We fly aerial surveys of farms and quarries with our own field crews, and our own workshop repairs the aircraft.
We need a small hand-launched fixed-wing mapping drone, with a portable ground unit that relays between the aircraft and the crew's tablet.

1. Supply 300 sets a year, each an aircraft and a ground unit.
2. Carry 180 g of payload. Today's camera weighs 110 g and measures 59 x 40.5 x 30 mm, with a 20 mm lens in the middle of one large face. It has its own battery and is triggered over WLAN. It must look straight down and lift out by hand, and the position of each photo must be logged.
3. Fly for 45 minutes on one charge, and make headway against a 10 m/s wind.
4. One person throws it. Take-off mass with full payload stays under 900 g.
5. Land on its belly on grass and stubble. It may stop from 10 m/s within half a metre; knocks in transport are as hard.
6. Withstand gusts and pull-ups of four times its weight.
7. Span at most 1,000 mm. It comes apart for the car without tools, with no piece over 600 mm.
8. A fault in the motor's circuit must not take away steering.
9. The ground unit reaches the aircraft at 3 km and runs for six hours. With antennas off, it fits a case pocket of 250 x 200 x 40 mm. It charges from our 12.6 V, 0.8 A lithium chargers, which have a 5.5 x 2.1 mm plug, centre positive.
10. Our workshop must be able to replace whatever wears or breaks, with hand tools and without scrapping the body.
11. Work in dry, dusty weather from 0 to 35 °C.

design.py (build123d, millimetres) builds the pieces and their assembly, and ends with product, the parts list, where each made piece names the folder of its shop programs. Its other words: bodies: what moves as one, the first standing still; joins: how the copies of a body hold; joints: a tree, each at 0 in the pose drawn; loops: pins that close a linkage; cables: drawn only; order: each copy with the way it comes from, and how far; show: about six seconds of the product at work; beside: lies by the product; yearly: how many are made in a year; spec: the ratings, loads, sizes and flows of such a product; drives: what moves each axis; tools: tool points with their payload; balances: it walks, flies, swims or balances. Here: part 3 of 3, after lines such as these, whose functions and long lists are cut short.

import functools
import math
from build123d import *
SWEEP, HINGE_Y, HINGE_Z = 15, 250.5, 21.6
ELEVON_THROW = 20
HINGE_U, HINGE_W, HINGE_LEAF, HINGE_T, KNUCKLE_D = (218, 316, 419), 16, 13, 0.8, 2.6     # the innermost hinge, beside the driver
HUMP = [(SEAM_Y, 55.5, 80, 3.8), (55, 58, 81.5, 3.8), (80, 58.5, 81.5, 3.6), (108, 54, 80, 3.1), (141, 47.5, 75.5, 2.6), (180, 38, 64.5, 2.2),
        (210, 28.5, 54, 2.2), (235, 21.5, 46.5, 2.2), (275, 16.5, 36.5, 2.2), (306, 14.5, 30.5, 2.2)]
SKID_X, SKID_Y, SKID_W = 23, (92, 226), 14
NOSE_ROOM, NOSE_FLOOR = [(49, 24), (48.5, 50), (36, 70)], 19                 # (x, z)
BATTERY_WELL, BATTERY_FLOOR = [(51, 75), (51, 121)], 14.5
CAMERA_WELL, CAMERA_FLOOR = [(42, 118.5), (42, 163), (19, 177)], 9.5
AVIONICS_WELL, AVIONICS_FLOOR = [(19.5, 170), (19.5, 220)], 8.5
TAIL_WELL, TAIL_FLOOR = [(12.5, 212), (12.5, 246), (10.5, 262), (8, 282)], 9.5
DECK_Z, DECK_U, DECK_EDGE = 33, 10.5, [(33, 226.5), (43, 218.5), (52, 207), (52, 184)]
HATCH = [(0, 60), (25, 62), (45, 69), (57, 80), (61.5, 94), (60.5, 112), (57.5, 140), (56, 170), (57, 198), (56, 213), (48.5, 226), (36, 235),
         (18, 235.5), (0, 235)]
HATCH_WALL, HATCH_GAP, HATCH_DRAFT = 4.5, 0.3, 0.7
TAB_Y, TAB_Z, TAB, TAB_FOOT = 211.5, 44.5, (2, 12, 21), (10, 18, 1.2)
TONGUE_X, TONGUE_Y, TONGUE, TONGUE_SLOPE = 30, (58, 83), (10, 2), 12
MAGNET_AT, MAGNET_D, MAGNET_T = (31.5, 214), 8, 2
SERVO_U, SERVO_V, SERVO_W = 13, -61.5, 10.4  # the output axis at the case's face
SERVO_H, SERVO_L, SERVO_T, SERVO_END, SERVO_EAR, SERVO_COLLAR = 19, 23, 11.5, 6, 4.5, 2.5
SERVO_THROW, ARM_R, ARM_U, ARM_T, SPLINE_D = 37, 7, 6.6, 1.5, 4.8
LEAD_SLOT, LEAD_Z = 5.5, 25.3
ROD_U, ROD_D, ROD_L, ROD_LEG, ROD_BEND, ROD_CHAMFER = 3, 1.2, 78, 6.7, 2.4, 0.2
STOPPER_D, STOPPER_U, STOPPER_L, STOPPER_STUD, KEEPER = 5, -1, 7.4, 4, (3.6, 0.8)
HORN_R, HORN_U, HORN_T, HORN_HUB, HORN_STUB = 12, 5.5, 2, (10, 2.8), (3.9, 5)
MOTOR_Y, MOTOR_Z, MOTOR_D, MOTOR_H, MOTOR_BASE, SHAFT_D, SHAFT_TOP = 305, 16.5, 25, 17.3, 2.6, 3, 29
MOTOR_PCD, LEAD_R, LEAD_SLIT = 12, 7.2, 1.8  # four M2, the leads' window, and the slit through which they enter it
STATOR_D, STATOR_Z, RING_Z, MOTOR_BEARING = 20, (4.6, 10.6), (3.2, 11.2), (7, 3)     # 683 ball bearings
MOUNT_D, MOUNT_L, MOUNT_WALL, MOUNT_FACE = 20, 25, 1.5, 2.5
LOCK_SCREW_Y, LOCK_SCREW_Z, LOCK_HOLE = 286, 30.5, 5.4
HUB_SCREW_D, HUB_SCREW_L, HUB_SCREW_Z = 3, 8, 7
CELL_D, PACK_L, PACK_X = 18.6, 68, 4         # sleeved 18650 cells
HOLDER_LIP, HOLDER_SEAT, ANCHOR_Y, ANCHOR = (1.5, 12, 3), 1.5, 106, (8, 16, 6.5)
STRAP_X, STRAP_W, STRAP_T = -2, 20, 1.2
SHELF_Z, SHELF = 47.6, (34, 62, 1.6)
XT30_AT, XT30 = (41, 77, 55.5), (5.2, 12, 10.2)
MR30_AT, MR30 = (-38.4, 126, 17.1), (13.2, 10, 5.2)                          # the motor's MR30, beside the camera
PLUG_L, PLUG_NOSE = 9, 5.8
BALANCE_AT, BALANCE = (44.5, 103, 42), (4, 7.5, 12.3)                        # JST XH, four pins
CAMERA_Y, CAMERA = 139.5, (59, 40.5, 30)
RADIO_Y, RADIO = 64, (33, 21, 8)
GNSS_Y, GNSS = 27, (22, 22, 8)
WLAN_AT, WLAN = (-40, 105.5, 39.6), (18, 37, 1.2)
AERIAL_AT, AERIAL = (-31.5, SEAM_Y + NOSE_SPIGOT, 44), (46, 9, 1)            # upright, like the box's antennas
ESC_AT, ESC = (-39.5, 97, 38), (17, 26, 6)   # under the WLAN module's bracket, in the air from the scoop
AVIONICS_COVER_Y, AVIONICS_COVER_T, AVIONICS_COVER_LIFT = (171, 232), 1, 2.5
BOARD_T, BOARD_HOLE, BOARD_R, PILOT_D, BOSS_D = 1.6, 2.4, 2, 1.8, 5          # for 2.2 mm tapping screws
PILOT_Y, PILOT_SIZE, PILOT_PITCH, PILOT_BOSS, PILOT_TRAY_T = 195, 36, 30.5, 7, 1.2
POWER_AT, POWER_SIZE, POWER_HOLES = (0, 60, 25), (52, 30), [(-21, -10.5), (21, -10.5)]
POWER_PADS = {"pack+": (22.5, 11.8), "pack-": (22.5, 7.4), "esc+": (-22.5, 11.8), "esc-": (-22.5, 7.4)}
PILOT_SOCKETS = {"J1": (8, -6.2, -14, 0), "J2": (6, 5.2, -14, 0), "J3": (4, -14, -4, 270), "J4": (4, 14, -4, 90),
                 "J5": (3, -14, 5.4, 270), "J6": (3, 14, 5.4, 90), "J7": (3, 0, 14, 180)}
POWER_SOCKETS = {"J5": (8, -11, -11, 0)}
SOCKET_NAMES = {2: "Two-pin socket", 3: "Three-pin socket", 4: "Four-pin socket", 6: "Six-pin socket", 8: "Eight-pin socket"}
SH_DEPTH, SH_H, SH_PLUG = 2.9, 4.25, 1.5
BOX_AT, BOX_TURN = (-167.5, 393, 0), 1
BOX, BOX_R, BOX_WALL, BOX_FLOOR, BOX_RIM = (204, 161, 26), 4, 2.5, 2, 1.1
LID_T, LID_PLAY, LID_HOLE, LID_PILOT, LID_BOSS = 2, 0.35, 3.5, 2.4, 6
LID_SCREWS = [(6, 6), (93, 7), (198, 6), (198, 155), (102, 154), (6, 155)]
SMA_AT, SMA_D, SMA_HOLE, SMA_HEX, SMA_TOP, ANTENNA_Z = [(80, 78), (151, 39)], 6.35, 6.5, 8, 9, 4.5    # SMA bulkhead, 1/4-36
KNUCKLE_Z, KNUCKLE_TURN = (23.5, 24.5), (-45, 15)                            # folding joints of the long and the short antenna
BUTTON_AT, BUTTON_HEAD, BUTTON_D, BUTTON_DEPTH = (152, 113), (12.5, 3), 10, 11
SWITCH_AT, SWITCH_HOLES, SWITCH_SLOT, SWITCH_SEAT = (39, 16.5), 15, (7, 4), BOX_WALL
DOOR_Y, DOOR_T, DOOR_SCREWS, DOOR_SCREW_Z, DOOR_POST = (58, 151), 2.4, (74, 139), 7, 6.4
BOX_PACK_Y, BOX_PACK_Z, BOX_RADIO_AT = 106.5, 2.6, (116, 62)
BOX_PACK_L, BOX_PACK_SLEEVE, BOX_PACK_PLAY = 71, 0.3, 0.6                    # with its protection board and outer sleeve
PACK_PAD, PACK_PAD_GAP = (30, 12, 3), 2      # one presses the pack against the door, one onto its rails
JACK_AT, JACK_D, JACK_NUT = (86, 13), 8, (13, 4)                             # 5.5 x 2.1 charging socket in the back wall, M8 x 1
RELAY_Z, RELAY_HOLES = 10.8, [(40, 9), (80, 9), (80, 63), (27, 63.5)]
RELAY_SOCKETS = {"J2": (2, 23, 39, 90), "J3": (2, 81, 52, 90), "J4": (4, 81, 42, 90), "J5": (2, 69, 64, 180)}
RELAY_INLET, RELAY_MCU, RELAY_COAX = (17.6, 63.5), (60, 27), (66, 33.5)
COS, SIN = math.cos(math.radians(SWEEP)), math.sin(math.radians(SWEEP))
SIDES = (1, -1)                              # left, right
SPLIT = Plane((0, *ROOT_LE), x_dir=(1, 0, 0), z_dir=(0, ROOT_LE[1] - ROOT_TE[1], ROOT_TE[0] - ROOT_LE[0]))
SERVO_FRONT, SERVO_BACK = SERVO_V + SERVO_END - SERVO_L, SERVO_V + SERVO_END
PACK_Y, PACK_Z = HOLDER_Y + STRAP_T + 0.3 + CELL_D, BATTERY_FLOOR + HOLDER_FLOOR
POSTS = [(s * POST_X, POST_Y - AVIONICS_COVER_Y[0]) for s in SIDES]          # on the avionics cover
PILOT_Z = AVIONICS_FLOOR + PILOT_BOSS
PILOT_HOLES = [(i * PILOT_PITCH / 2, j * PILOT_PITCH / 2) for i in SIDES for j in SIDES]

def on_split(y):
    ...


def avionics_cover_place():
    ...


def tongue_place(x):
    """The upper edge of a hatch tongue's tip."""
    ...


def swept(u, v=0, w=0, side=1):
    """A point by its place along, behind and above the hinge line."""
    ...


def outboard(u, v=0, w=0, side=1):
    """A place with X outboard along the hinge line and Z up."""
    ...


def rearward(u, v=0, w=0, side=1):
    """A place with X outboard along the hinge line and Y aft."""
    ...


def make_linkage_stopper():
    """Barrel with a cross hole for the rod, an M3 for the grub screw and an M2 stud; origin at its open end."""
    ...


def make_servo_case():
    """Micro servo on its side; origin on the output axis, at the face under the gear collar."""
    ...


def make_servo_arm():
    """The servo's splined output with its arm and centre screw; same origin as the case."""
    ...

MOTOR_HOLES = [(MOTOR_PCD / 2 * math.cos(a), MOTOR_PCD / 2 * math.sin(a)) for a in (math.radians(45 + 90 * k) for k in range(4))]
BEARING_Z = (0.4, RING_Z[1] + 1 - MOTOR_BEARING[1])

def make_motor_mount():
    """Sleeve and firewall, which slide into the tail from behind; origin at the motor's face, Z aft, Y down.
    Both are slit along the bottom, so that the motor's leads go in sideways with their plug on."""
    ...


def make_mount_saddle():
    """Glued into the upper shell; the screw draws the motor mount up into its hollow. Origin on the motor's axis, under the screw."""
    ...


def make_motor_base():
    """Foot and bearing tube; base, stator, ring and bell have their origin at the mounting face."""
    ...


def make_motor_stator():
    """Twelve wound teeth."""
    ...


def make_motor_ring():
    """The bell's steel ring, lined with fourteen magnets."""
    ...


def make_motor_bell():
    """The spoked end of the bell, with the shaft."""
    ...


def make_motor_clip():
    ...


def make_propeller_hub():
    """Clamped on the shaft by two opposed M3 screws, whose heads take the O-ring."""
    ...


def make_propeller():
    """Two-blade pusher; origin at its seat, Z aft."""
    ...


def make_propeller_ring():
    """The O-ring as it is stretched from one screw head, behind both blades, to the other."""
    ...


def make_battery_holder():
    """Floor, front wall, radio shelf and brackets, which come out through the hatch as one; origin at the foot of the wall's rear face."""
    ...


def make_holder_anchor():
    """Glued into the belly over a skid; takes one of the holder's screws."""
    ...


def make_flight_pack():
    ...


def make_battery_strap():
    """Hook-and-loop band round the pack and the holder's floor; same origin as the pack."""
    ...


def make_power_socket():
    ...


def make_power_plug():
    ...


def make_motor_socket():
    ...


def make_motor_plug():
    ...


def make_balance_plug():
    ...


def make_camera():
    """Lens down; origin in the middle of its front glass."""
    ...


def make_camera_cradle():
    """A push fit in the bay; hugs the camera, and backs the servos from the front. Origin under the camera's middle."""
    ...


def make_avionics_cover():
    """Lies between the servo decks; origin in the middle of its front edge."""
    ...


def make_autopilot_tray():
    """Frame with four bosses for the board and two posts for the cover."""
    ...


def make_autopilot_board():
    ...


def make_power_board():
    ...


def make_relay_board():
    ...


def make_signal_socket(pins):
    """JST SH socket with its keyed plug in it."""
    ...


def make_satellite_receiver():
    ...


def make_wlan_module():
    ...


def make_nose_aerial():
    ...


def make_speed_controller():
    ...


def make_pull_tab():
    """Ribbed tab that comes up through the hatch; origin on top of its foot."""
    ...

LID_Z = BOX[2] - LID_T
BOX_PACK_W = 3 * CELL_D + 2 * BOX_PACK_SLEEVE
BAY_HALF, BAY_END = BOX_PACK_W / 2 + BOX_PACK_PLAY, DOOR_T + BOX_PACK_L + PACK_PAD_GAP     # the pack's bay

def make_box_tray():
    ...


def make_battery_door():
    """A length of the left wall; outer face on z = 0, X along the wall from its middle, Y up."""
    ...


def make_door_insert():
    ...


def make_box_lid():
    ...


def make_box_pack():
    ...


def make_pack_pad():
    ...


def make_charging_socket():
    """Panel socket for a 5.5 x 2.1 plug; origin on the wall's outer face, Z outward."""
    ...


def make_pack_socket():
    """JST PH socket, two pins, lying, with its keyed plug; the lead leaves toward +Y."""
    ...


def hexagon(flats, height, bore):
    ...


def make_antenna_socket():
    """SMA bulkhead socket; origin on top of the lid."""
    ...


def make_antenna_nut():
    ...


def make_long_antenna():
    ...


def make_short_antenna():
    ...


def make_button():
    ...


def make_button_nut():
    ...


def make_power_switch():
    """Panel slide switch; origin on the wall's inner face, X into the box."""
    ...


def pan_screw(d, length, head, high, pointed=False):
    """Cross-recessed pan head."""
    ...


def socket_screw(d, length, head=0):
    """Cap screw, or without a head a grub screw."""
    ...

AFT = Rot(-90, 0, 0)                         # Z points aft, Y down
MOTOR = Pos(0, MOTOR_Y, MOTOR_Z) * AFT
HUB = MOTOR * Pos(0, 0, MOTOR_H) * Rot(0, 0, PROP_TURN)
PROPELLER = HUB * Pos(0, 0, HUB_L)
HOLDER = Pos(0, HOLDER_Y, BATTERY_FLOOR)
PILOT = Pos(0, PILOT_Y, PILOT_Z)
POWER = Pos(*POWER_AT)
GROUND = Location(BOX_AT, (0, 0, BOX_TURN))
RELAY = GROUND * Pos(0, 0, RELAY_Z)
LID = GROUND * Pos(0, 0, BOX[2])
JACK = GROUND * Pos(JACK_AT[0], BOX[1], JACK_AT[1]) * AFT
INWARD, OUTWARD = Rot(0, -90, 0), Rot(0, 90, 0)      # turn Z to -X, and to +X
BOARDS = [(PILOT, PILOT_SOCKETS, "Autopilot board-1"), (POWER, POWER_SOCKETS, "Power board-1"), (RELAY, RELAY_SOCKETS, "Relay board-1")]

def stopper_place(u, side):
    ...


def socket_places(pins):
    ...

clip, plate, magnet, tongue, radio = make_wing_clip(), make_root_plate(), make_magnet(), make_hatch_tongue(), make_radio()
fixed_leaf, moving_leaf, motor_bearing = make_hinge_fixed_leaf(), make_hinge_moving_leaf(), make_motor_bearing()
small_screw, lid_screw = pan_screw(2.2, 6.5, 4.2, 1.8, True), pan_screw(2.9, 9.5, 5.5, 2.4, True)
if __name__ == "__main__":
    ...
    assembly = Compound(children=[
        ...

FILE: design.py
        *[stopper_place(STOPPER_U, side) * make_linkage_stopper() for side in SIDES],  # Linkage stopper
        *[stopper_place(ROD_U - ROD_D / 2 - 3, side) * INWARD * socket_screw(3, 3) for side in SIDES],  # Grub screw
        *[outboard(ARM_U + ARM_T + 0.2, SERVO_V, SERVO_W + ARM_R, side) * OUTWARD * Rot(0, 0, 30) * hexagon(4, 1.6, 2) for side in SIDES],  # Stopper nut
        *[rearward(SERVO_U, SERVO_V, SERVO_W, side) * make_servo_case() for side in SIDES],  # Servo case
        *[outboard(SERVO_U, SERVO_V, SERVO_W, side) * make_servo_arm() for side in SIDES],  # Servo arm
        MOTOR * make_motor_mount(),  # Motor mount-1
        MOTOR * make_motor_base(),  # Motor base-1
        MOTOR * make_motor_stator(),  # Motor stator-1
        *[MOTOR * Pos(0, 0, z) * motor_bearing for z in BEARING_Z],  # Motor bearing
        MOTOR * make_motor_ring(),  # Motor magnet ring-1
        MOTOR * make_motor_bell(),  # Motor bell-1
        MOTOR * Pos(0, 0, -0.28) * make_motor_clip(),  # Motor clip-1
        *[MOTOR * Pos(x, y, -MOUNT_FACE) * Rot(180, 0, 0) * socket_screw(2, 5, 3.8) for x, y in MOTOR_HOLES],  # Motor screw
        Pos(*MR30_AT) * make_motor_socket(),  # Motor socket-1
        Pos(*MR30_AT) * make_motor_plug(),  # Motor plug-1
        Pos(0, LOCK_SCREW_Y, MOTOR_Z) * make_mount_saddle(),  # Mount saddle-1
        Pos(0, LOCK_SCREW_Y, LOCK_SCREW_Z) * pan_screw(2.2, 9.5, 4.2, 1.8, True),  # Mount screw-1
        HUB * make_propeller_hub(),  # Propeller hub-1
        *[HUB * Pos(0, 0, HUB_SCREW_Z) * Rot(90 * s, 0, 0) * Pos(0, 0, SHAFT_D / 2 + HUB_SCREW_L) * pan_screw(HUB_SCREW_D, HUB_SCREW_L, 5.6, 2.4) for s in SIDES],  # Hub screw
        PROPELLER * make_propeller(),  # Propeller-1
        PROPELLER * make_propeller_ring(),  # Propeller ring-1
        HOLDER * make_battery_holder(),  # Battery holder-1
        *[Pos(s * SKID_X, ANCHOR_Y, BATTERY_FLOOR) * make_holder_anchor() for s in SIDES],  # Holder anchor
        *[Pos(s * SKID_X, ANCHOR_Y, BATTERY_FLOOR + HOLDER_SEAT) * small_screw for s in SIDES],  # Holder screw
        Pos(PACK_X, PACK_Y, PACK_Z) * make_flight_pack(),  # Flight pack-1
        Pos(STRAP_X, PACK_Y, PACK_Z) * make_battery_strap(),  # Battery strap-1
        Pos(*XT30_AT) * make_power_socket(),  # Power socket-1
        Pos(*XT30_AT) * make_power_plug(),  # Power plug-1
        Pos(*BALANCE_AT) * make_balance_plug(),  # Balance plug-1
        Pos(0, CAMERA_Y, CAMERA_FLOOR) * make_camera(),  # Camera-1
        on_split(CAMERA_Y) * make_camera_cradle(),  # Camera cradle-1
        avionics_cover_place() * make_avionics_cover(),  # Avionics cover-1
        *[avionics_cover_place() * Pos(x, y, AVIONICS_COVER_T) * small_screw for x, y in POSTS],  # Cover screw
        Pos(0, PILOT_Y, AVIONICS_FLOOR) * make_autopilot_tray(),  # Autopilot tray-1
        PILOT * make_autopilot_board(),  # Autopilot board-1
        POWER * make_power_board(),  # Power board-1
        Pos(0, RADIO_Y, SHELF_Z) * radio,  # Radio-1

        Pos(0, GNSS_Y, SHELF_Z) * make_satellite_receiver(),  # Satellite receiver-1
        Pos(*WLAN_AT) * make_wlan_module(),  # WLAN module-1
        Pos(*AERIAL_AT) * AFT * Rot(0, 0, 90) * make_nose_aerial(),  # Nose aerial-1
        Pos(*ESC_AT) * Rot(0, 180, 0) * make_speed_controller(),  # Speed controller-1
        Pos(0, TAB_Y, TAB_Z) * make_pull_tab(),  # Pull tab-1
        *[tongue_place(s * TONGUE_X) * Pos(0, 0, -TONGUE[1]) * tongue for s in SIDES],  # Hatch tongue
        *[Pos(s * MAGNET_AT[0], MAGNET_AT[1], z) * magnet for z in (DECK_Z - MAGNET_T, DECK_Z) for s in SIDES],  # Magnet
        GROUND * make_box_tray(),  # Box tray-1
        GROUND * Pos(0, 0, LID_Z) * make_box_lid(),  # Box lid-1
        GROUND * Plane((0, sum(DOOR_Y) / 2, 0), x_dir=(0, 1, 0), z_dir=(1, 0, 0)).location * make_battery_door(),  # Battery door-1
        *[GROUND * Pos(DOOR_T, y, DOOR_SCREW_Z) * INWARD * make_door_insert() for y in DOOR_SCREWS],  # Door insert
        *[GROUND * Pos(1, y, DOOR_SCREW_Z) * INWARD * pan_screw(2, 5, 4, 1.6) for y in DOOR_SCREWS],  # Door screw
        *[LID * Pos(x, y, 0) * lid_screw for x, y in LID_SCREWS],  # Lid screw
        GROUND * Pos(DOOR_T + BOX_PACK_L / 2, BOX_PACK_Y, BOX_PACK_Z) * make_box_pack(),  # Box pack-1
        GROUND * Pos(BAY_END, BOX_PACK_Y, BOX_PACK_Z + 2 + PACK_PAD[1] / 2) * INWARD * Rot(0, 0, 90) * make_pack_pad(),  # Pack pad-1
        GROUND * Pos(BAY_END / 2, BOX_PACK_Y, LID_Z - PACK_PAD[2]) * Rot(0, 0, 90) * make_pack_pad(),  # Pack pad-2
        JACK * make_charging_socket(),  # Charging socket-1
        JACK * Pos(0, 0, -BOX_WALL - JACK_NUT[1]) * hexagon(*JACK_NUT, JACK_D),  # Charging nut-1
        RELAY * make_relay_board(),  # Relay board-1
        RELAY * Location((*RELAY_INLET, BOARD_T), (0, 0, 90)) * make_pack_socket(),  # Pack socket-1
        GROUND * Pos(*BOX_RADIO_AT, BOX_FLOOR) * radio,  # Radio-2
        GROUND * Pos(SWITCH_SEAT, *SWITCH_AT) * make_power_switch(),  # Power switch-1
        *[GROUND * Pos(SWITCH_SEAT - BOX_WALL, SWITCH_AT[0] + s * SWITCH_HOLES / 2, SWITCH_AT[1]) * INWARD * pan_screw(2, 4, 4, 1.6) for s in SIDES],  # Switch screw
        *[LID * Pos(x, y, 0) * make_antenna_socket() for x, y in SMA_AT],  # Antenna socket
        *[LID * Pos(x, y, 0) * make_antenna_nut() for x, y in SMA_AT],  # Antenna nut
        LID * Pos(*SMA_AT[0], ANTENNA_Z) * Rot(0, 0, KNUCKLE_TURN[0]) * make_long_antenna(),  # Long antenna-1
        LID * Pos(*SMA_AT[1], ANTENNA_Z) * Rot(0, 0, KNUCKLE_TURN[1]) * make_short_antenna(),  # Short antenna-1
        LID * Pos(*BUTTON_AT, 0) * make_button(),  # Button-1
        LID * Pos(*BUTTON_AT, -LID_T - 2) * make_button_nut(),  # Button nut-1
        *[place * Pos(x, y, BOARD_T) * small_screw for place, holes in ((PILOT, PILOT_HOLES), (POWER, POWER_HOLES), (RELAY, RELAY_HOLES)) for x, y in holes],  # Board screw
        *[place * make_signal_socket(2) for place in socket_places(2)],  # Two-pin socket
        *[place * make_signal_socket(3) for place in socket_places(3)],  # Three-pin socket
        *[place * make_signal_socket(4) for place in socket_places(4)],  # Four-pin socket
        *[place * make_signal_socket(6) for place in socket_places(6)],  # Six-pin socket
        *[place * make_signal_socket(8) for place in socket_places(8)],  # Eight-pin socket
    ])


# ================================================================ wiring

POWER_WIRE, PHASE_WIRE, BOX_WIRE, RIBBON, COAX, BEND = 2.2, 1.4, 1.2, 0.8, 1.1, 3.05    # bends in diameters
LOOM_Z, BESIDE_Z, OVER_PLUG_Z, UNDER_Z, UNDER_SPAR_Z, BOX_LOOM_Z = 37, 25, 23, 11.5, 16.3, 22    # heights of the runs


def cable(d, colour, corners, place=Location()):
    """A cable in straight runs from corner to corner, with a true bend at each."""
    points = [(place * Pos(*corner)).position for corner in corners]
    ways = [(b - a).normalized() for a, b in zip(points, points[1:])]
    stops = [(points[0], ways[0])]
    for corner, before, after in zip(points[1:], ways, ways[1:]):
        tangent = BEND * d * math.tan(math.radians(before.get_angle(after)) / 2)
        stops += [(corner - before * tangent, before), (corner + after * tangent, after)]
    stops.append((points[-1], ways[-1]))
    kept = [stop for k, stop in enumerate(stops) if k == 0 or (stop[0] - stops[k - 1][0]).length > 0.3]
    return {"d": d, "finish": f"{colour} rubber", "through": [["frame", list(point), list(way)] for point, way in kept]}


def onto(x, y, z, run):
    """The last two corners of a lead that comes down on a pad or plug from the height of its run."""
    return [(x, y, run), (x, y, z)]


def pilot_plug(reference, pin=0):
    _, x, y, _ = PILOT_SOCKETS[reference]
    return onto(x, PILOT_Y + y + pin, PILOT_Z + BOARD_T + SH_H + SH_PLUG, LEAD_Z)


def power_pad(name, run):
    x, y = POWER_PADS[name]
    return onto(POWER_AT[0] + x, POWER_AT[1] + y, POWER_AT[2] + BOARD_T, run)


def relay_plug(reference, pin=0):
    _, x, y, _ = RELAY_SOCKETS[reference]
    return onto(x, y + pin, RELAY_Z + BOARD_T + SH_H + SH_PLUG, BOX_LOOM_Z)


def past_camera(x, y, riser, reference):
    """A ribbon's way along the camera at x, under the spar and up to its plug on the autopilot."""
    front = PILOT_Y - PILOT_SIZE / 2 - 1.8
    return [(x, CAMERA_Y - 8, OVER_PLUG_Z), (x, CAMERA_Y + 10, OVER_PLUG_Z), (x, y, UNDER_SPAR_Z), (riser, front - 6, UNDER_SPAR_Z), (riser, front, UNDER_SPAR_Z),
            (riser, front, LEAD_Z), *pilot_plug(reference)]


def motor_cables():
    """The motor's current, from the pack to the windings. Both halves of the XT30 have 55 to 75 mm of lead, in a loop."""
    (x, y, z), pack_end, level = XT30_AT, PACK_X + PACK_L / 2, ESC_AT[2] - ESC[2] / 2
    cables = []
    for colour, sign, s in (("red", "+", -1), ("black", "-", 1)):
        high, rear, low, front, lane = z + 2.5 * s, PACK_Y + 15 + 1.5 * s, PACK_Z + 10.5 - 1.5 * s, y - 22.5 - 1.5 * s, ESC_AT[0] - 0.5 - 1.2 * s
        out = power_pad("esc" + sign, level)
        cables += [cable(POWER_WIRE, colour, [(x, y + XT30[1] + PLUG_L, high), (x, rear, high), (x + 5, rear, low), (x + 5, PACK_Y - 7.5 - 1.5 * s, low),
                                              (pack_end - 0.2, PACK_Y - 7.5 - 1.5 * s, low)]),
                   cable(POWER_WIRE, colour, [(x, y, high), (x, front, high), (x, front, level), *power_pad("pack" + sign, level)]),
                   cable(POWER_WIRE, colour, [*out[::-1], (lane, out[0][1], level), (lane, ESC_AT[1] - ESC[1] / 2, level)])]
    (x, y, z), esc_rear = MR30_AT, ESC_AT[1] + ESC[1] / 2
    for colour, k in (("red", -1), ("yellow", 0), ("black", 1)):
        pin_x, lane, across, tail = x + 3.5 * k, 1.5 * k, CAMERA_Y + CAMERA[1] / 2 + 3 - 1.5 * k, y + MR30[1] + PLUG_L
        cables += [cable(PHASE_WIRE, colour, [(pin_x, esc_rear, level), (pin_x, esc_rear + 5, level), (pin_x, y - 5, z), (pin_x, y, z)]),
                   cable(PHASE_WIRE, colour, [(pin_x, tail, z), (pin_x, tail + 4, z), (x + 3 + lane, across, UNDER_Z), (lane, across, UNDER_Z),
                                              (lane, MOTOR_Y - MOUNT_L + 4, UNDER_Z), (lane, MOTOR_Y - 9, MOTOR_Z - LEAD_R),
                                              (lane, MOTOR_Y + STATOR_Z[0] - 1.3, MOTOR_Z - LEAD_R)])]
    return cables


def signal_cables():
    x, y, z = BALANCE_AT
    cables = [cable(BOX_WIRE, "white", [(x, y - 1, z), (x, y - 9, z), (PACK_X + PACK_L / 2, y - 9, z)])]
    _, x, y, _ = POWER_SOCKETS["J5"]
    start = onto(POWER_AT[0] + x, POWER_AT[1] + y, POWER_AT[2] + BOARD_T + SH_H + SH_PLUG, LOOM_Z)[::-1]
    cables.append(cable(RIBBON, "grey", [*start, (-32.3, start[0][1], 28), (-32.3, PACK_Y + CELL_D, BESIDE_Z), *past_camera(-32.3, 162.5, PILOT_SOCKETS["J1"][1], "J1")]))
    x, y, z = ESC_AT[0] + ESC[0] / 2 - 2.3, ESC_AT[1] + ESC[1] / 2, ESC_AT[2] - ESC[2] / 2
    cables.append(cable(RIBBON, "white", [(x, y, z), (x, y + 4, z), (x, y + 14, OVER_PLUG_Z), *past_camera(x, 161, 0, "J7")]))
    x, y, z = WLAN_AT[0] - 0.2, WLAN_AT[1] + WLAN[1] / 2 + 1, WLAN_AT[2] + WLAN[2] + 1.8
    cables.append(cable(RIBBON, "grey", [(x, y - 3.5, z), (x, y, z), (x, y, OVER_PLUG_Z), *past_camera(x, 163, -11, "J3")]))
    for x, y, start, lane, turn, riser, reference in ((39.5, GNSS_Y + 6, GNSS[0] / 2, 33, 162, PILOT_SOCKETS["J2"][1], "J2"), (41.2, RADIO_Y + 4, RADIO[0] / 2, 38, 163, 11, "J4")):
        cables.append(cable(RIBBON, "grey", [(start, y, SHELF_Z + 2), (x, y, SHELF_Z + 2), (x, y, BESIDE_Z), (x, PACK_Y + CELL_D, BESIDE_Z), *past_camera(lane, turn, riser, reference)]))
    # The aerial's lead has a loop that lets the holder come out
    (x, y, z), high, loop = AERIAL_AT, SHELF_Z + RADIO[2] / 2, 7 - NOSE_ROOM[0][0]
    cables.append(cable(COAX, "black", [(-8, RADIO_Y - RADIO[1] / 2, high), (-8, y + 15, high), (-22, y + 15, high), (-22, RADIO_Y + 6, high), (loop, RADIO_Y + 6, z),
                                        (loop, y + 13, z), (x, y + 13, z), (x, y + AERIAL[2], z)]))
    # Brown is ground, on pin 1. The servos' sockets face opposite ways: pin 1 is aft on the left one and forward on the right one
    for side, reference in ((1, "J6"), (-1, "J5")):
        for pin_y, colour in enumerate(("orange", "red", "brown")[::side], -1):
            u, v, w = SERVO_U + SERVO_H - 3, SERVO_BACK + 3.5 + pin_y, SERVO_W + pin_y
            cables.append(cable(RIBBON, colour, [swept(u, SERVO_BACK, w, side), swept(u, v, w, side), swept(u, v, LEAD_Z - HINGE_Z, side), *pilot_plug(reference, pin_y)]))
    return cables


def box_cables():
    """The lid's leads lie in loops, 160 to 200 mm long, so that it stands on edge beside the tray while they are plugged in."""
    cables = []
    (x, y), z, turn, far = RELAY_INLET, RELAY_Z + BOARD_T + 2.4, DOOR_T + 2.2, BOX[0] - 15
    for colour, s in (("red", 1), ("black", -1)):
        cables.append(cable(BOX_WIRE, colour, [(turn + s, BOX_PACK_Y - BOX_PACK_W / 2, z), (turn + s, y + s, z), (x - 5.8, y + s, z)], GROUND))
        lug = (SWITCH_AT[0] - 1.5 + 1.5 * s, SWITCH_AT[1])
        cables.append(cable(RIBBON, "red", [(SWITCH_SEAT + 8.5, *lug), (SWITCH_SEAT + 13, *lug), (SWITCH_SEAT + 13, lug[0], BOX_LOOM_Z), *relay_plug("J2", s / 2)], GROUND))
        lug, plug = (BUTTON_AT[0], BUTTON_AT[1] + 2 * s), relay_plug("J3", -s / 2)
        cables.append(cable(RIBBON, "white", [(*lug, BOX[2] - BUTTON_DEPTH - 3), (*lug, 7), (far + s, lug[1], 7), (far + s, 96 - s, 7), (100 + s, 96 - s, 12),
                                              (90 + s, plug[0][1], BOX_LOOM_Z), *plug], GROUND))
        # Red runs from the charging socket's centre pin to pin 1, black from its sleeve to pin 2
        lug, (_, plug_x, plug_y, _) = JACK_AT[0] - s, RELAY_SOCKETS["J5"]
        cables.append(cable(RIBBON, colour, [(lug, BOX[1] - 13, JACK_AT[1]), (lug, BOX[1] - 30, JACK_AT[1]), (lug + 2, plug_y + 6 + s, BOX_LOOM_Z),
                                             *onto(plug_x - s / 2, plug_y + s / 2, RELAY_Z + BOARD_T + SH_H + SH_PLUG, BOX_LOOM_Z)], GROUND))
    x, y, z = BOX_RADIO_AT[0] - RADIO[0] / 2, BOX_RADIO_AT[1], BOX_FLOOR + RADIO[2] / 2
    plug, tail, back = relay_plug("J4"), LID_Z - 8, BOX[1] - 18
    return [*cables, cable(RIBBON, "grey", [(x, y - 4, z), (x - 4.5, y - 4, z), (x - 4.5, plug[0][1], BOX_LOOM_Z), *plug], GROUND),
            cable(COAX, "black", [(*SMA_AT[0], tail), (*SMA_AT[0], z), (x - 17, back, z), (x - 6, back, z), (x - 6, y + 6, z), (x, y + 6, z)], GROUND),
            cable(COAX, "black", [(*SMA_AT[1], tail), (*SMA_AT[1], z), (far, SMA_AT[1][1], z), (far, 20, z), (104, RELAY_COAX[1], z),
                                  (88, RELAY_COAX[1], BOX_LOOM_Z - 1), *onto(*RELAY_COAX, RELAY_Z + BOARD_T + 4, BOX_LOOM_Z - 1)], GROUND)]


# ================================================================ product

FOAM, HATCH_BLACK, BLACK, WHITE = "#38393b plastic", "#232324 plastic", "#161617 plastic", "#eceef1 plastic"
CARBON = {"material": "carbon fibre", "finish": BLACK}
MOTOR_NAME = "brushless outrunner motor 2006, 1700 rpm/V, 12.6 V 12 A, 12 teeth, 14 magnets, two ball bearings"
SERVO_NAME = "micro servo 9 g class, metal spur gears 280:1, potentiometer, 5 V 0.7 A, 0.16 N m"
HINGE_NAME = "pinned nylon hinge 16 x 26"
MOTOR_PARTS = ["Motor base-1", "Motor stator-1", "Motor bearing-1", "Motor bearing-2", "Motor magnet ring-1", "Motor bell-1", "Motor clip-1"]
HANDS = ((1, 1, "Left", "left"), (2, -1, "Right", "right"))    # copy number, side, names
UP, DOWN, FORE, BACK = [0, 0, 1], [0, 0, -1], [0, -1, 0], [0, 1, 0]
BOX_RIGHT, BOX_LEFT = (list(Vector(s, 0, 0).rotate(Axis.Z, BOX_TURN)) for s in SIDES)
BOX_BACK, BOX_FRONT = (list(Vector(0, s, 0).rotate(Axis.Z, BOX_TURN)) for s in SIDES)


def made(name, material, finish, **more):
    return {name: {"folder": name.lower().replace(" ", "_"), "material": material, "finish": finish, **more}}


def bought(name, what, material, finish, grams, **more):
    return {name: {"bought": what, "material": material, "finish": finish, "grams": grams, **more}}


def thread(d, pitch, start, end, male=False):
    return {"male": male, "d": d, "pitch": pitch, "from": list(start), "to": list(end)}


def copies(name, *numbers):
    return [f"{name}-{n}" for n in numbers]


def put(names, way=None, travel=0, **more):
    step = {"put": [names] if isinstance(names, str) else names, **more}
    return {**step, "from": list(way), "travel": travel} if way else step


def group(name, way, travel, *steps):
    return [{"group": name, "steps": list(steps)}, put("@" + name, way, travel)]


def out(side, sign=1):
    """The direction outboard along a hinge line."""
    return [sign * side * COS, sign * SIN, 0]


def linkage_steps(n, side, hand):
    forward = Vector(swept(0, SERVO_V, SERVO_W + ARM_R, side)) - Vector(swept(0, 0, HORN_R, side))
    return group(f"{hand} linkage", UP, 60, put(f"Coupler-{n}"), put(f"Horn bearing-{n}", out(side, -1), 15),
                 put(f"Coupler leaf-{n}", out(side, -1), 25), put(f"Horn-{n}", out(side, -1), 10),
                 put(f"Pushrod-{n}", out(side, -1), 10), put(f"Rod keeper-{n}", out(side), 5), put(f"Linkage stopper-{n}", forward.normalized(), 25),
                 put(f"Grub screw-{n}", out(side, -1), 6), put(f"Servo arm-{n}", out(side), 10), put(f"Stopper nut-{n}", out(side), 10),
                 put(f"Servo case-{n}", out(side), 10))


def wing_steps(n, side, title, hand):
    hinges = [copies("Hinge fixed leaf", k) + copies("Hinge moving leaf", k) for k in (n, n + 2, n + 4)]
    elevon = group(f"{hand} elevon", DOWN, 40, put(f"{title} elevon-1"), put(f"Elevon driver-{n}", DOWN, 15), put(f"Torque tube-{n}", out(side, -1), 30),
                   *(put(hinge, DOWN, 15) for hinge in hinges))
    return group(f"{hand} wing", out(side), 110, put(f"{title} wing-1"), put(f"Root plate-{n + 2}", DOWN, 30), put(f"Spar-{n}", out(side, -1), 200),
                 put(f"Stiffener-{n}", DOWN, 20), put(f"Wing cover-{n}", DOWN, 20), put(f"Wing clip-{n}", out(side, -1), 40), put(f"Wing clip-{n + 2}", DOWN, 20), *elevon,
                 put(f"Tube channel-{n}", DOWN, 20))


def side_joins(n, title):
    wing, elevon = f"{title} wing-1", f"{title} elevon-1"
    glued = [("Spar joiner-1", f"Spar socket-{n}"), (f"Spar socket-{n}", "Lower shell-1"), (f"Holder anchor-{n}", "Lower shell-1"),
             (f"Root plate-{n}", "Upper shell-1"), (f"Root plate-{n}", "Lower shell-1"),
             (f"Horn bearing-{n}", "Lower shell-1"), (f"Servo case-{n}", "Lower shell-1"), (f"Magnet-{n}", "Lower shell-1"),
             (f"Magnet-{n + 2}", "Hatch-1"), (f"Hatch tongue-{n}", "Hatch-1"), (f"Coupler-{n}", f"Horn-{n}"), (f"Torque tube-{n}", f"Elevon driver-{n}"),
             *((f"{title} {end} lock-1", shell) for end in ("front", "rear") for shell in ("Upper shell-1", "Lower shell-1")),
             *((piece, wing) for piece in (f"Root plate-{n + 2}", f"Spar-{n}", f"Wing cover-{n}", f"Stiffener-{n}", f"Tube channel-{n}",
                                           *copies("Wing clip", n, n + 2), *copies("Hinge fixed leaf", n, n + 2, n + 4))),
             *((piece, elevon) for piece in (f"Elevon driver-{n}", *copies("Hinge moving leaf", n, n + 2, n + 4)))]
    return [*([a, b, "glue"] for a, b in glued), [f"Wing clip-{n}", f"{title} front lock-1", "snap"], [f"Wing clip-{n + 2}", f"{title} rear lock-1", "snap"],
            [f"Rod keeper-{n}", f"Pushrod-{n}", "clamp"], [f"Magnet-{n + 2}", f"Magnet-{n}", "magnet"]]


def side_joints(side, hand):
    axis = [COS, side * SIN, 0]
    return [{"name": f"{hand} servo", "type": "hinge", "on": "frame", "moves": f"{hand} servo arm", "at": list(swept(ARM_U, SERVO_V, SERVO_W, side)),
             "axis": axis, "range": [-SERVO_THROW, SERVO_THROW]},
            {"name": f"{hand} stopper", "type": "hinge", "on": f"{hand} servo arm", "moves": f"{hand} pushrod",
             "at": list(swept(ARM_U, SERVO_V, SERVO_W + ARM_R, side)), "axis": axis},
            {"name": f"{hand} elevon", "type": "hinge", "on": "frame", "moves": f"{hand} elevon", "at": list(swept(HINGE_U[0], 0, 0, side)),
             "axis": axis, "range": [-ELEVON_THROW, ELEVON_THROW]}]


def sockets_on(board_copy):
    """The copies of the signal sockets that are soldered to one board."""
    count, found = {}, []
    for _, sockets, carrier in BOARDS:
        for pins, *_ in sockets.values():
            count[pins] = count.get(pins, 0) + 1
            if carrier == board_copy:
                found.append(f"{SOCKET_NAMES[pins]}-{count[pins]}")
    return found


BOX_STEPS = group("ground box", UP, 50, put("Box tray-1"), put(copies("Door insert", 1, 2), BOX_LEFT, 10),
                  put("Power switch-1", BOX_RIGHT, 12), put(copies("Switch screw", 1, 2), BOX_LEFT, 15),
                  put("Charging socket-1", BOX_BACK, 20), put("Charging nut-1", BOX_FRONT, 15), put("Pack pad-1", BOX_LEFT, 30),
                  *group("relay board", UP, 30, put("Relay board-1"), put([*sockets_on("Relay board-1"), "Pack socket-1"], UP, 10)),
                  put(copies("Board screw", 7, 8, 9, 10), UP, 30), put("Radio-2", UP, 30),
                  *group("lid", UP, 30, put("Box lid-1"), put(copies("Antenna socket", 1, 2), DOWN, 20), put(copies("Antenna nut", 1, 2), UP, 15),
                         put("Button-1", UP, 20), put(["Button nut-1", "Pack pad-2"], DOWN, 15)),
                  put(copies("Lid screw", 1, 2, 3, 4, 5, 6), UP, 20), put("Box pack-1", BOX_LEFT, 80), put("Battery door-1", BOX_LEFT, 10),
                  put(copies("Door screw", 1, 2), BOX_LEFT, 15), put(["Long antenna-1", "Short antenna-1"], UP, 15))

product = {
    "name": "Fixed-wing mapping drone with ground relay box",
    "yearly": 300,
    "pieces": {
        **made("Lower shell", "foam", FOAM),
        **made("Skid strip", "foam", FOAM),
        **made("Tail strip", "foam", FOAM),
        **made("Upper shell", "foam", FOAM),
        **made("Nose cap", "foam", FOAM),
        **made("Hatch", "foam", HATCH_BLACK),
        **made("Left wing", "foam", FOAM),
        **made("Right wing", "foam", FOAM),
        **made("Left elevon", "foam", FOAM),
        **made("Right elevon", "foam", FOAM),
        **made("Left front lock", "PA12", BLACK),
        **made("Right front lock", "PA12", BLACK),
        **made("Left rear lock", "PA12", BLACK),
        **made("Right rear lock", "PA12", BLACK),
        **made("Wing clip", "PA12", BLACK),
        **made("Root plate", "plywood", "plywood"),
        **made("Spar joiner", "aluminium 6061-T6", "aluminium"),
        **made("Wing cover", "foam", FOAM),
        **made("Tube channel", "ABS", BLACK),
        **made("Elevon driver", "PA12", BLACK),
        **made("Horn", "PA12", BLACK),
        **made("Horn bearing", "PA12", BLACK),
        **made("Coupler", "aluminium 6061-T6", "aluminium"),
        **made("Coupler leaf", "stainless spring steel 301", "stainless steel", flexible=True),
        **made("Pushrod", "stainless spring steel 301", "stainless steel"),
        **made("Motor mount", "PA12", BLACK),
        **made("Mount saddle", "PA12", BLACK),
        **made("Propeller hub", "aluminium 6061-T6", "aluminium"),
        **made("Battery holder", "PA12", WHITE),
        **made("Holder anchor", "PA12", WHITE),
        **made("Camera cradle", "foam", "#2e2e2b plastic"),
        **made("Avionics cover", "ABS", BLACK),
        **made("Autopilot tray", "PA12", BLACK),
        **made("Autopilot board", "FR4", "green plastic"),
        **made("Power board", "FR4", "green plastic"),
        **made("Pull tab", "PA12", BLACK),
        **made("Hatch tongue", "plywood", "plywood"),
        **made("Box tray", "PETG", "#202022 plastic"),
        **made("Battery door", "PETG", "#202022 plastic"),
        **made("Box lid", "acrylic", WHITE),
        **made("Pack pad", "foam", FOAM),
        **made("Relay board", "FR4", "green plastic"),
        **bought("Spar socket", "roll-wrapped carbon tube 8 x 6.1, 76 long", **CARBON, grams=2.5),
        **bought("Spar", "pultruded carbon tube 6 x 4, 230 long", **CARBON, grams=5.6),
        **bought("Stiffener", "pultruded carbon rod 2, 300 long", **CARBON, grams=1.5),
        **bought("Torque tube", "pultruded square carbon tube 4 x 4, bore 3, 191 long", **CARBON, grams=2.6),
        **bought("Hinge fixed leaf", HINGE_NAME, "PA6", BLACK, 0.25),
        **bought("Hinge moving leaf", HINGE_NAME, "PA6", BLACK, 0.2),
        **bought("Rod keeper", "push-on retaining clip for 1.2 wire", "spring steel", "blackened steel", 0.05),
        **bought("Linkage stopper", "linkage stopper for 1.2 wire, M2 stud", "brass", "chrome", 0.9,
                 threads=[thread(3, 0.5, (0, 0, 0), (ROD_U - STOPPER_U - ROD_D / 2, 0, 0)),
                          thread(2, 0.4, (ARM_U + ARM_T + 0.2 - STOPPER_U, 0, 0), (STOPPER_L + STOPPER_STUD, 0, 0), True)]),
        **bought("Servo case", SERVO_NAME, "ABS", BLACK, 10),
        **bought("Servo arm", SERVO_NAME, "PA6", WHITE, 1),
        **bought("Motor base", MOTOR_NAME, "aluminium", "aluminium", 3.3, threads=[thread(2, 0.4, (x, y, 0), (x, y, MOTOR_BASE)) for x, y in MOTOR_HOLES]),
        **bought("Motor stator", MOTOR_NAME, "copper", "copper", 9),
        **bought("Motor bearing", MOTOR_NAME, "steel", "steel", 0.5),
        **bought("Motor magnet ring", MOTOR_NAME, "steel", "blackened steel", 7),
        **bought("Motor bell", MOTOR_NAME, "aluminium", "aluminium", 3.6),
        **bought("Motor clip", MOTOR_NAME, "steel", "blackened steel", 0.1),
        **bought("Propeller", "pusher propeller 6.5 x 4.5, two blades, glass-filled nylon", "PA6-GF30", "#7d8485 plastic", 6),
        **bought("Propeller ring", "propeller saver ring, NBR, 18 x 2", "rubber NBR", "black rubber", 0.3),
        **bought("Flight pack", "lithium-ion pack 3S1P 18650, 10.8 V 3500 mAh, 10 A (15 A for a minute), with slow short-circuit protection (40 A, 1 s) and thermistor",
                 "PVC", BLACK, 155),
        **bought("Battery strap", "hook-and-loop strap 20 wide", "fabric", BLACK, 3, flexible=True),
        **bought("Power socket", "XT30 socket 15 A, on the power board's leads", "PA6", WHITE, 1),
        **bought("Power plug", "XT30 plug 15 A, on the pack's leads", "PA6", WHITE, 1),
        **bought("Motor socket", "MR30 socket 15 A, three poles, on the speed controller's leads", "PA6", WHITE, 1.2),
        **bought("Motor plug", "MR30 plug 15 A, three poles, on the motor's leads", "PA6", WHITE, 1.2),
        **bought("Balance plug", "JST XH plug, 4 pins, on the pack's balance lead", "PA6", WHITE, 0.4),
        **bought("Camera", "mapping camera 21 MP with its own battery and WLAN, 59 x 40.5 x 30", "ABS", BLACK, 110),
        **bought("Radio", "2.4 GHz long-range data radio, 5 V 0.5 A", "aluminium", BLACK, 9),
        **bought("Satellite receiver", "GNSS receiver with patch antenna and compass, 5 V 0.05 A", "FR4", "#b9a48a plastic", 10),
        **bought("WLAN module", "WLAN serial module for the camera trigger, 5 V 0.25 A", "FR4", "#0d6b43 plastic", 4),
        **bought("Nose aerial", "2.4 GHz self-adhesive dipole", "FR4", BLACK, 1),
        **bought("Speed controller", "sensorless brushless speed controller 12.6 V 20 A, sleeved", "FR4", "#1b3f8f plastic", 9),
        **bought("Box pack", "lithium-ion pack 3S1P 18650, flat, 10.8 V 3500 mAh, with protection, balancing and thermistor", "PVC", "#1b3f8f plastic", 155),
        **bought("Pack socket", "JST PH socket with plug, 2 pins, 2 A", "PA6", WHITE, 0.4),
        **bought("Power switch", "panel slide switch 30 V 1 A", "steel", "blackened steel", 2,
                 threads=[thread(2, 0.4, (0, s * SWITCH_HOLES / 2, 0), (1.2, s * SWITCH_HOLES / 2, 0)) for s in SIDES]),
        **bought("Antenna socket", "SMA bulkhead socket, 1/4-36, on a coaxial lead", "brass", "gold", 3.5,
                 threads=[thread(SMA_D, 25.4 / 36, (0, 0, -LID_T), (0, 0, SMA_TOP), True)]),
        **bought("Antenna nut", "SMA nut 1/4-36 with washer", "brass", "gold", 0.7, threads=[thread(SMA_D, 25.4 / 36, (0, 0, 0), (0, 0, 2.6))]),
        **bought("Long antenna", "2.4 GHz 5 dBi dipole, SMA", "TPE", "#1d1d1e plastic", 19, threads=[thread(SMA_D, 25.4 / 36, (0, 0, 0), (0, 0, SMA_TOP - ANTENNA_Z))]),
        **bought("Short antenna", "2.4 GHz 2 dBi dipole, SMA", "TPE", "#1d1d1e plastic", 9, threads=[thread(SMA_D, 25.4 / 36, (0, 0, 0), (0, 0, SMA_TOP - ANTENNA_Z))]),
        **bought("Button", "panel push button M10, 30 V 0.5 A", "PA6", "#2a2a2c plastic", 2.5, threads=[thread(BUTTON_D, 0.75, (0, 0, 0), (0, 0, -8), True)]),
        **bought("Button nut", "panel nut M10 x 0.75", "steel", "zinc steel", 1, threads=[thread(BUTTON_D, 0.75, (0, 0, 0), (0, 0, 2))]),
        **bought("Two-pin socket", "JST SH socket with plug, 2 pins, 1 A", "PA6", WHITE, 0.06),
        **bought("Three-pin socket", "JST SH socket with plug, 3 pins, 1 A", "PA6", WHITE, 0.08),
        **bought("Four-pin socket", "JST SH socket with plug, 4 pins, 1 A", "PA6", WHITE, 0.1),
        **bought("Six-pin socket", "JST SH socket with plug, 6 pins, 1 A", "PA6", WHITE, 0.13),
        **bought("Eight-pin socket", "JST SH socket with plug, 8 pins, 1 A", "PA6", WHITE, 0.16),
        "Grub screw": {"bought": "ISO4026 M3x3"},
        "Stopper nut": {"bought": "ISO4032 M2"},
        "Motor screw": {"bought": "ISO4762 M2x5"},
        "Hub screw": {"bought": "ISO7045 M3x8", "finish": "zinc steel"},
        "Switch screw": {"bought": "ISO7045 M2x4", "finish": "blackened steel"},
        "Mount screw": {"bought": "TAPPING 2.2x9.5", "finish": "blackened steel"},
        "Door screw": {"bought": "ISO7045 M2x5", "finish": "blackened steel"},
        "Door insert": {"bought": "INSERT M2x4"},
        "Holder screw": {"bought": "TAPPING 2.2x6.5"},
        "Cover screw": {"bought": "TAPPING 2.2x6.5", "finish": "blackened steel"},
        "Board screw": {"bought": "TAPPING 2.2x6.5"},
        "Lid screw": {"bought": "TAPPING 2.9x9.5", "finish": "zinc steel"},
        "Charging socket": {"bought": "JACK 5.5x2.1"},
        "Charging nut": {"bought": "ISO4035 M8x1"},
        "Magnet": {"bought": "MAGNET 8x2"},
    },
    "bodies": {
        "frame": ["Lower shell-1"],
        "rotor": ["Motor magnet ring-1", "Motor bell-1", "Motor clip-1", "Propeller hub-1", *copies("Hub screw", 1, 2), "Propeller-1", "Propeller ring-1"],
        **{f"{hand} servo arm": [f"Servo arm-{n}"] for n, _, _, hand in HANDS},
        **{f"{hand} pushrod": [f"{name}-{n}" for name in ("Pushrod", "Rod keeper", "Linkage stopper", "Grub screw", "Stopper nut")] for n, _, _, hand in HANDS},
        **{f"{hand} elevon": [f"{title} elevon-1", *(f"{name}-{n}" for name in ("Elevon driver", "Torque tube", "Coupler", "Coupler leaf", "Horn")),
                              *copies("Hinge moving leaf", n, n + 2, n + 4)] for n, _, title, hand in HANDS},
    },
    # The motor's and the hub's screws, the grub screws and the stopper nuts are set with threadlocker, which no join names
    "joins": [
        *([piece, "Lower shell-1", "glue"] for piece in ("Upper shell-1", "Nose cap-1", "Autopilot tray-1", *copies("Skid strip", 1, 2), "Tail strip-1")),
        *([piece, "Upper shell-1", "glue"] for piece in ("Nose cap-1", "Mount saddle-1")),
        ["Pull tab-1", "Hatch-1", "glue"],
        ["Nose aerial-1", "Nose cap-1", "glue"], *([piece, "Box tray-1", "glue"] for piece in ("Radio-2", "Pack pad-1")), ["Pack pad-2", "Box lid-1", "glue"],
        *([piece, "Battery holder-1", "glue"] for piece in ("Radio-1", "Satellite receiver-1", "WLAN module-1", "Speed controller-1")),
        # The strap closes by hook and loop
        ["Battery strap-1", "Flight pack-1", "tie"], ["Battery strap-1", "Battery holder-1", "tie"],
        ["Power plug-1", "Power socket-1", "press"], ["Motor plug-1", "Motor socket-1", "press"],
        *([insert, "Box tray-1", "press"] for insert in copies("Door insert", 1, 2)),
        # Camera and cradle are push fits in foam
        ["Camera-1", "Camera cradle-1", "clamp"], ["Camera cradle-1", "Upper shell-1", "clamp"],
        ["Pack socket-1", "Relay board-1", "solder"], *([socket, carrier, "solder"] for _, _, carrier in BOARDS for socket in sockets_on(carrier)),
        *(join for n, _, title, _ in HANDS for join in side_joins(n, title)),
    ],
    "joints": [
        {"name": "propeller", "type": "hinge", "on": "frame", "moves": "rotor", "at": [0, MOTOR_Y + STATOR_Z[0], MOTOR_Z], "axis": FORE},
        *(joint for _, side, _, hand in HANDS for joint in side_joints(side, hand)),
    ],
    "loops": [{"between": [f"{hand} pushrod", f"{hand} elevon"], "at": list(swept(HORN_U + HORN_T / 2, 0, HORN_R, side)), "axis": [COS, side * SIN, 0]}
              for _, side, _, hand in HANDS],
    "drives": [
        {"joint": "propeller", "by": ["Motor stator-1", "Motor bell-1"], "rated": 0.035, "peak": 0.06, "speed": 13000 * 6},
        *({"joint": f"{hand} servo", "by": [f"Servo case-{n}", f"Servo arm-{n}"], "rated": 0.055, "peak": 0.16, "speed": 500} for n, _, _, hand in HANDS),
    ],
    "tools": [{"on": "Camera-1", "at": [0, CAMERA_Y, CAMERA_FLOOR], "payload_kg": 0.18}],
    "balances": True,
    # Rails, aircraft. The pack's plug is the main switch; there is no stop button, and the speed controller cuts the motor when its signal fails.
    #   9 to 12.6 V, 4 A in cruise and 12 A at launch: flight pack, XT30, fast 15 A fuse and shunt on the power board, speed controller (20 A),
    #     MR30, three phase wires, motor (no brake, no encoder). The fuse opens before the pack's protection does.
    #     Plus and minus run as a pair, on the board one over the other, 47 mm or more from the compass: under 2 uT there in cruise.
    #   5 V, 3 A, taken off ahead of the motor's fuse, so that the aircraft glides under control when that has blown:
    #     2 A fuse and converter on the power board, eight-core ribbon (three cores a pole, and the voltage and current readings), autopilot J1.
    #     J5, J6: right and left servo (0.7 A at stall each; potentiometer inside). J7: signal to the speed controller.
    #     J2: satellite receiver and compass (0.05 A). J3: WLAN module, which triggers the camera (0.25 A). J4: radio (0.5 A), coaxial lead to the nose aerial.
    #   3.3 V, 0.1 A: regulator on the autopilot, for its processor, inertial sensor, barometer and log memory. The camera runs on its own battery.
    # Rails, ground box. 9 to 12.6 V, 0.4 A: box pack, J1 behind the door, 1 A fuse, side switch on J2, converter.
    #   12.6 V, 0.8 A from a lithium mains charger: socket in the back wall, J5, 1 A fuse with a diode against wrong polarity, box pack.
    #   5 V, 1 A: radio on J4, coaxial lead to the long antenna. 3.3 V, 0.3 A: WLAN processor, lights, button on J3, coaxial lead to the short antenna.
    "cables": [*motor_cables(), *signal_cables(), *box_cables()],
    "order": [
        put("Lower shell-1"),
        put([*copies("Skid strip", 1, 2), "Tail strip-1"], DOWN, 20),
        *group("spar frame", UP, 40, put("Spar joiner-1"), *(put(f"Spar socket-{n}", out(side), 35) for n, side, _, _ in HANDS)),
        put([*copies("Root plate", 1, 2), *copies("Holder anchor", 1, 2), *copies("Magnet", 1, 2), "Autopilot tray-1"], UP, 40),
        *group("autopilot", UP, 40, put("Autopilot board-1"), put(sockets_on("Autopilot board-1"), UP, 10)),
        put(copies("Board screw", 1, 2, 3, 4), UP, 40),
        *(step for n, side, _, hand in HANDS for step in linkage_steps(n, side, hand)),
        *group("upper shell", UP, 80, put("Upper shell-1"), put("Mount saddle-1", DOWN, 20)),
        *group("nose", FORE, 30, put("Nose cap-1"), put("Nose aerial-1", BACK, 10)),
        *(put([f"{title} front lock-1", f"{title} rear lock-1"], out(side), 40) for _, side, title, _ in HANDS),
        # From here on, all goes in from outside or through the hatch, and comes out the same way
        {"group": "holder", "steps": [
            put("Battery holder-1"), *group("power board", FORE, 70, put("Power board-1"), put(sockets_on("Power board-1"), UP, 10)),
            put(copies("Board screw", 5, 6), UP, 40), put(["Radio-1", "Satellite receiver-1", "WLAN module-1"], UP, 20), put("Speed controller-1", [-1, 0, 0], 20)]},
        put("@holder", path=[[0, 16, 0], [0, 0, 13], [0, 38, 0], [0, 0, 70]]), put(copies("Holder screw", 1, 2), UP, 70),

        # The two sockets come on the holder's leads; its five signal leads are plugged into the autopilot now, before the cover goes on
        put("Power socket-1", UP, 40), put("Motor socket-1", path=[[12, 0, 0], [0, 0, 70]]),
        # The motor's plug goes ahead of the pod in one straight line, through the tail and under horns, autopilot and spar, into the camera's well
        put("Motor plug-1", path=[[0, 7, 0], [-MR30_AT[0], 0, 0], [0, 0, TAIL_FLOOR + 0.4 + MR30[2] / 2 - MR30_AT[2]], [0, 180, 0]]),
        *group("power pod", BACK, 40, put("Motor mount-1"), put(MOTOR_PARTS, BACK, 10), put(copies("Motor screw", 1, 2, 3, 4), FORE, 30)),
        put("Mount screw-1", UP, 20),
        put("Avionics cover-1", path=[list(SPLIT.y_dir * -54), [0, 0, 70]]), put(copies("Cover screw", 1, 2), SPLIT.z_dir, 40),
        put("Camera cradle-1", UP, 70),
        *(step for n, side, title, hand in HANDS for step in wing_steps(n, side, title, hand)),
        put("Flight pack-1", UP, 80), put("Battery strap-1", in_place="wound"), put("Balance plug-1", UP, 70),
        put("Power plug-1", path=[[0, 7, 0], [0, 0, 60]]), put("Camera-1", UP, 80),
        {"group": "hatch", "steps": [put("Hatch-1"), put("Pull tab-1", DOWN, 30), put([*copies("Hatch tongue", 1, 2), *copies("Magnet", 3, 4)], DOWN, 20)]},
        put("@hatch", turn={"at": [0, HATCH[0][1], HUMP[1][2] - HATCH_WALL], "axis": [1, 0, 0], "angle": TONGUE_SLOPE}, path=[[0, 14, 0.2], [0, 0, 60]]),
        put("Propeller hub-1", BACK, 20), *(put(f"Hub screw-{n}", (0, 0, side), 15) for n, side, _, _ in HANDS),
        # The O-ring is stretched over the two screw heads and holds the propeller by its pull alone
        put("Propeller-1", BACK, 15), put("Propeller ring-1", in_place="wound"),
        *BOX_STEPS,
    ],
    "show": [{"move": {"propeller": 720 * (k + 1), "left servo": left * SERVO_THROW, "right servo": right * SERVO_THROW}, "seconds": 1, "steady": True}
             for k, (left, right) in enumerate(((0.9, 0.9), (-0.9, -0.9), (0, 0), (0.9, -0.9), (-0.9, 0.9), (0, 0)))],
    "beside": ["Box tray-1"],
    # The watts are those at launch, and the hours those in cruise, at about 45 W
    "spec": {"size": [900, None, None], "grams": 700 + 480, "volts": 10.8, "watts": 130, "run_hours": 0.75},
}
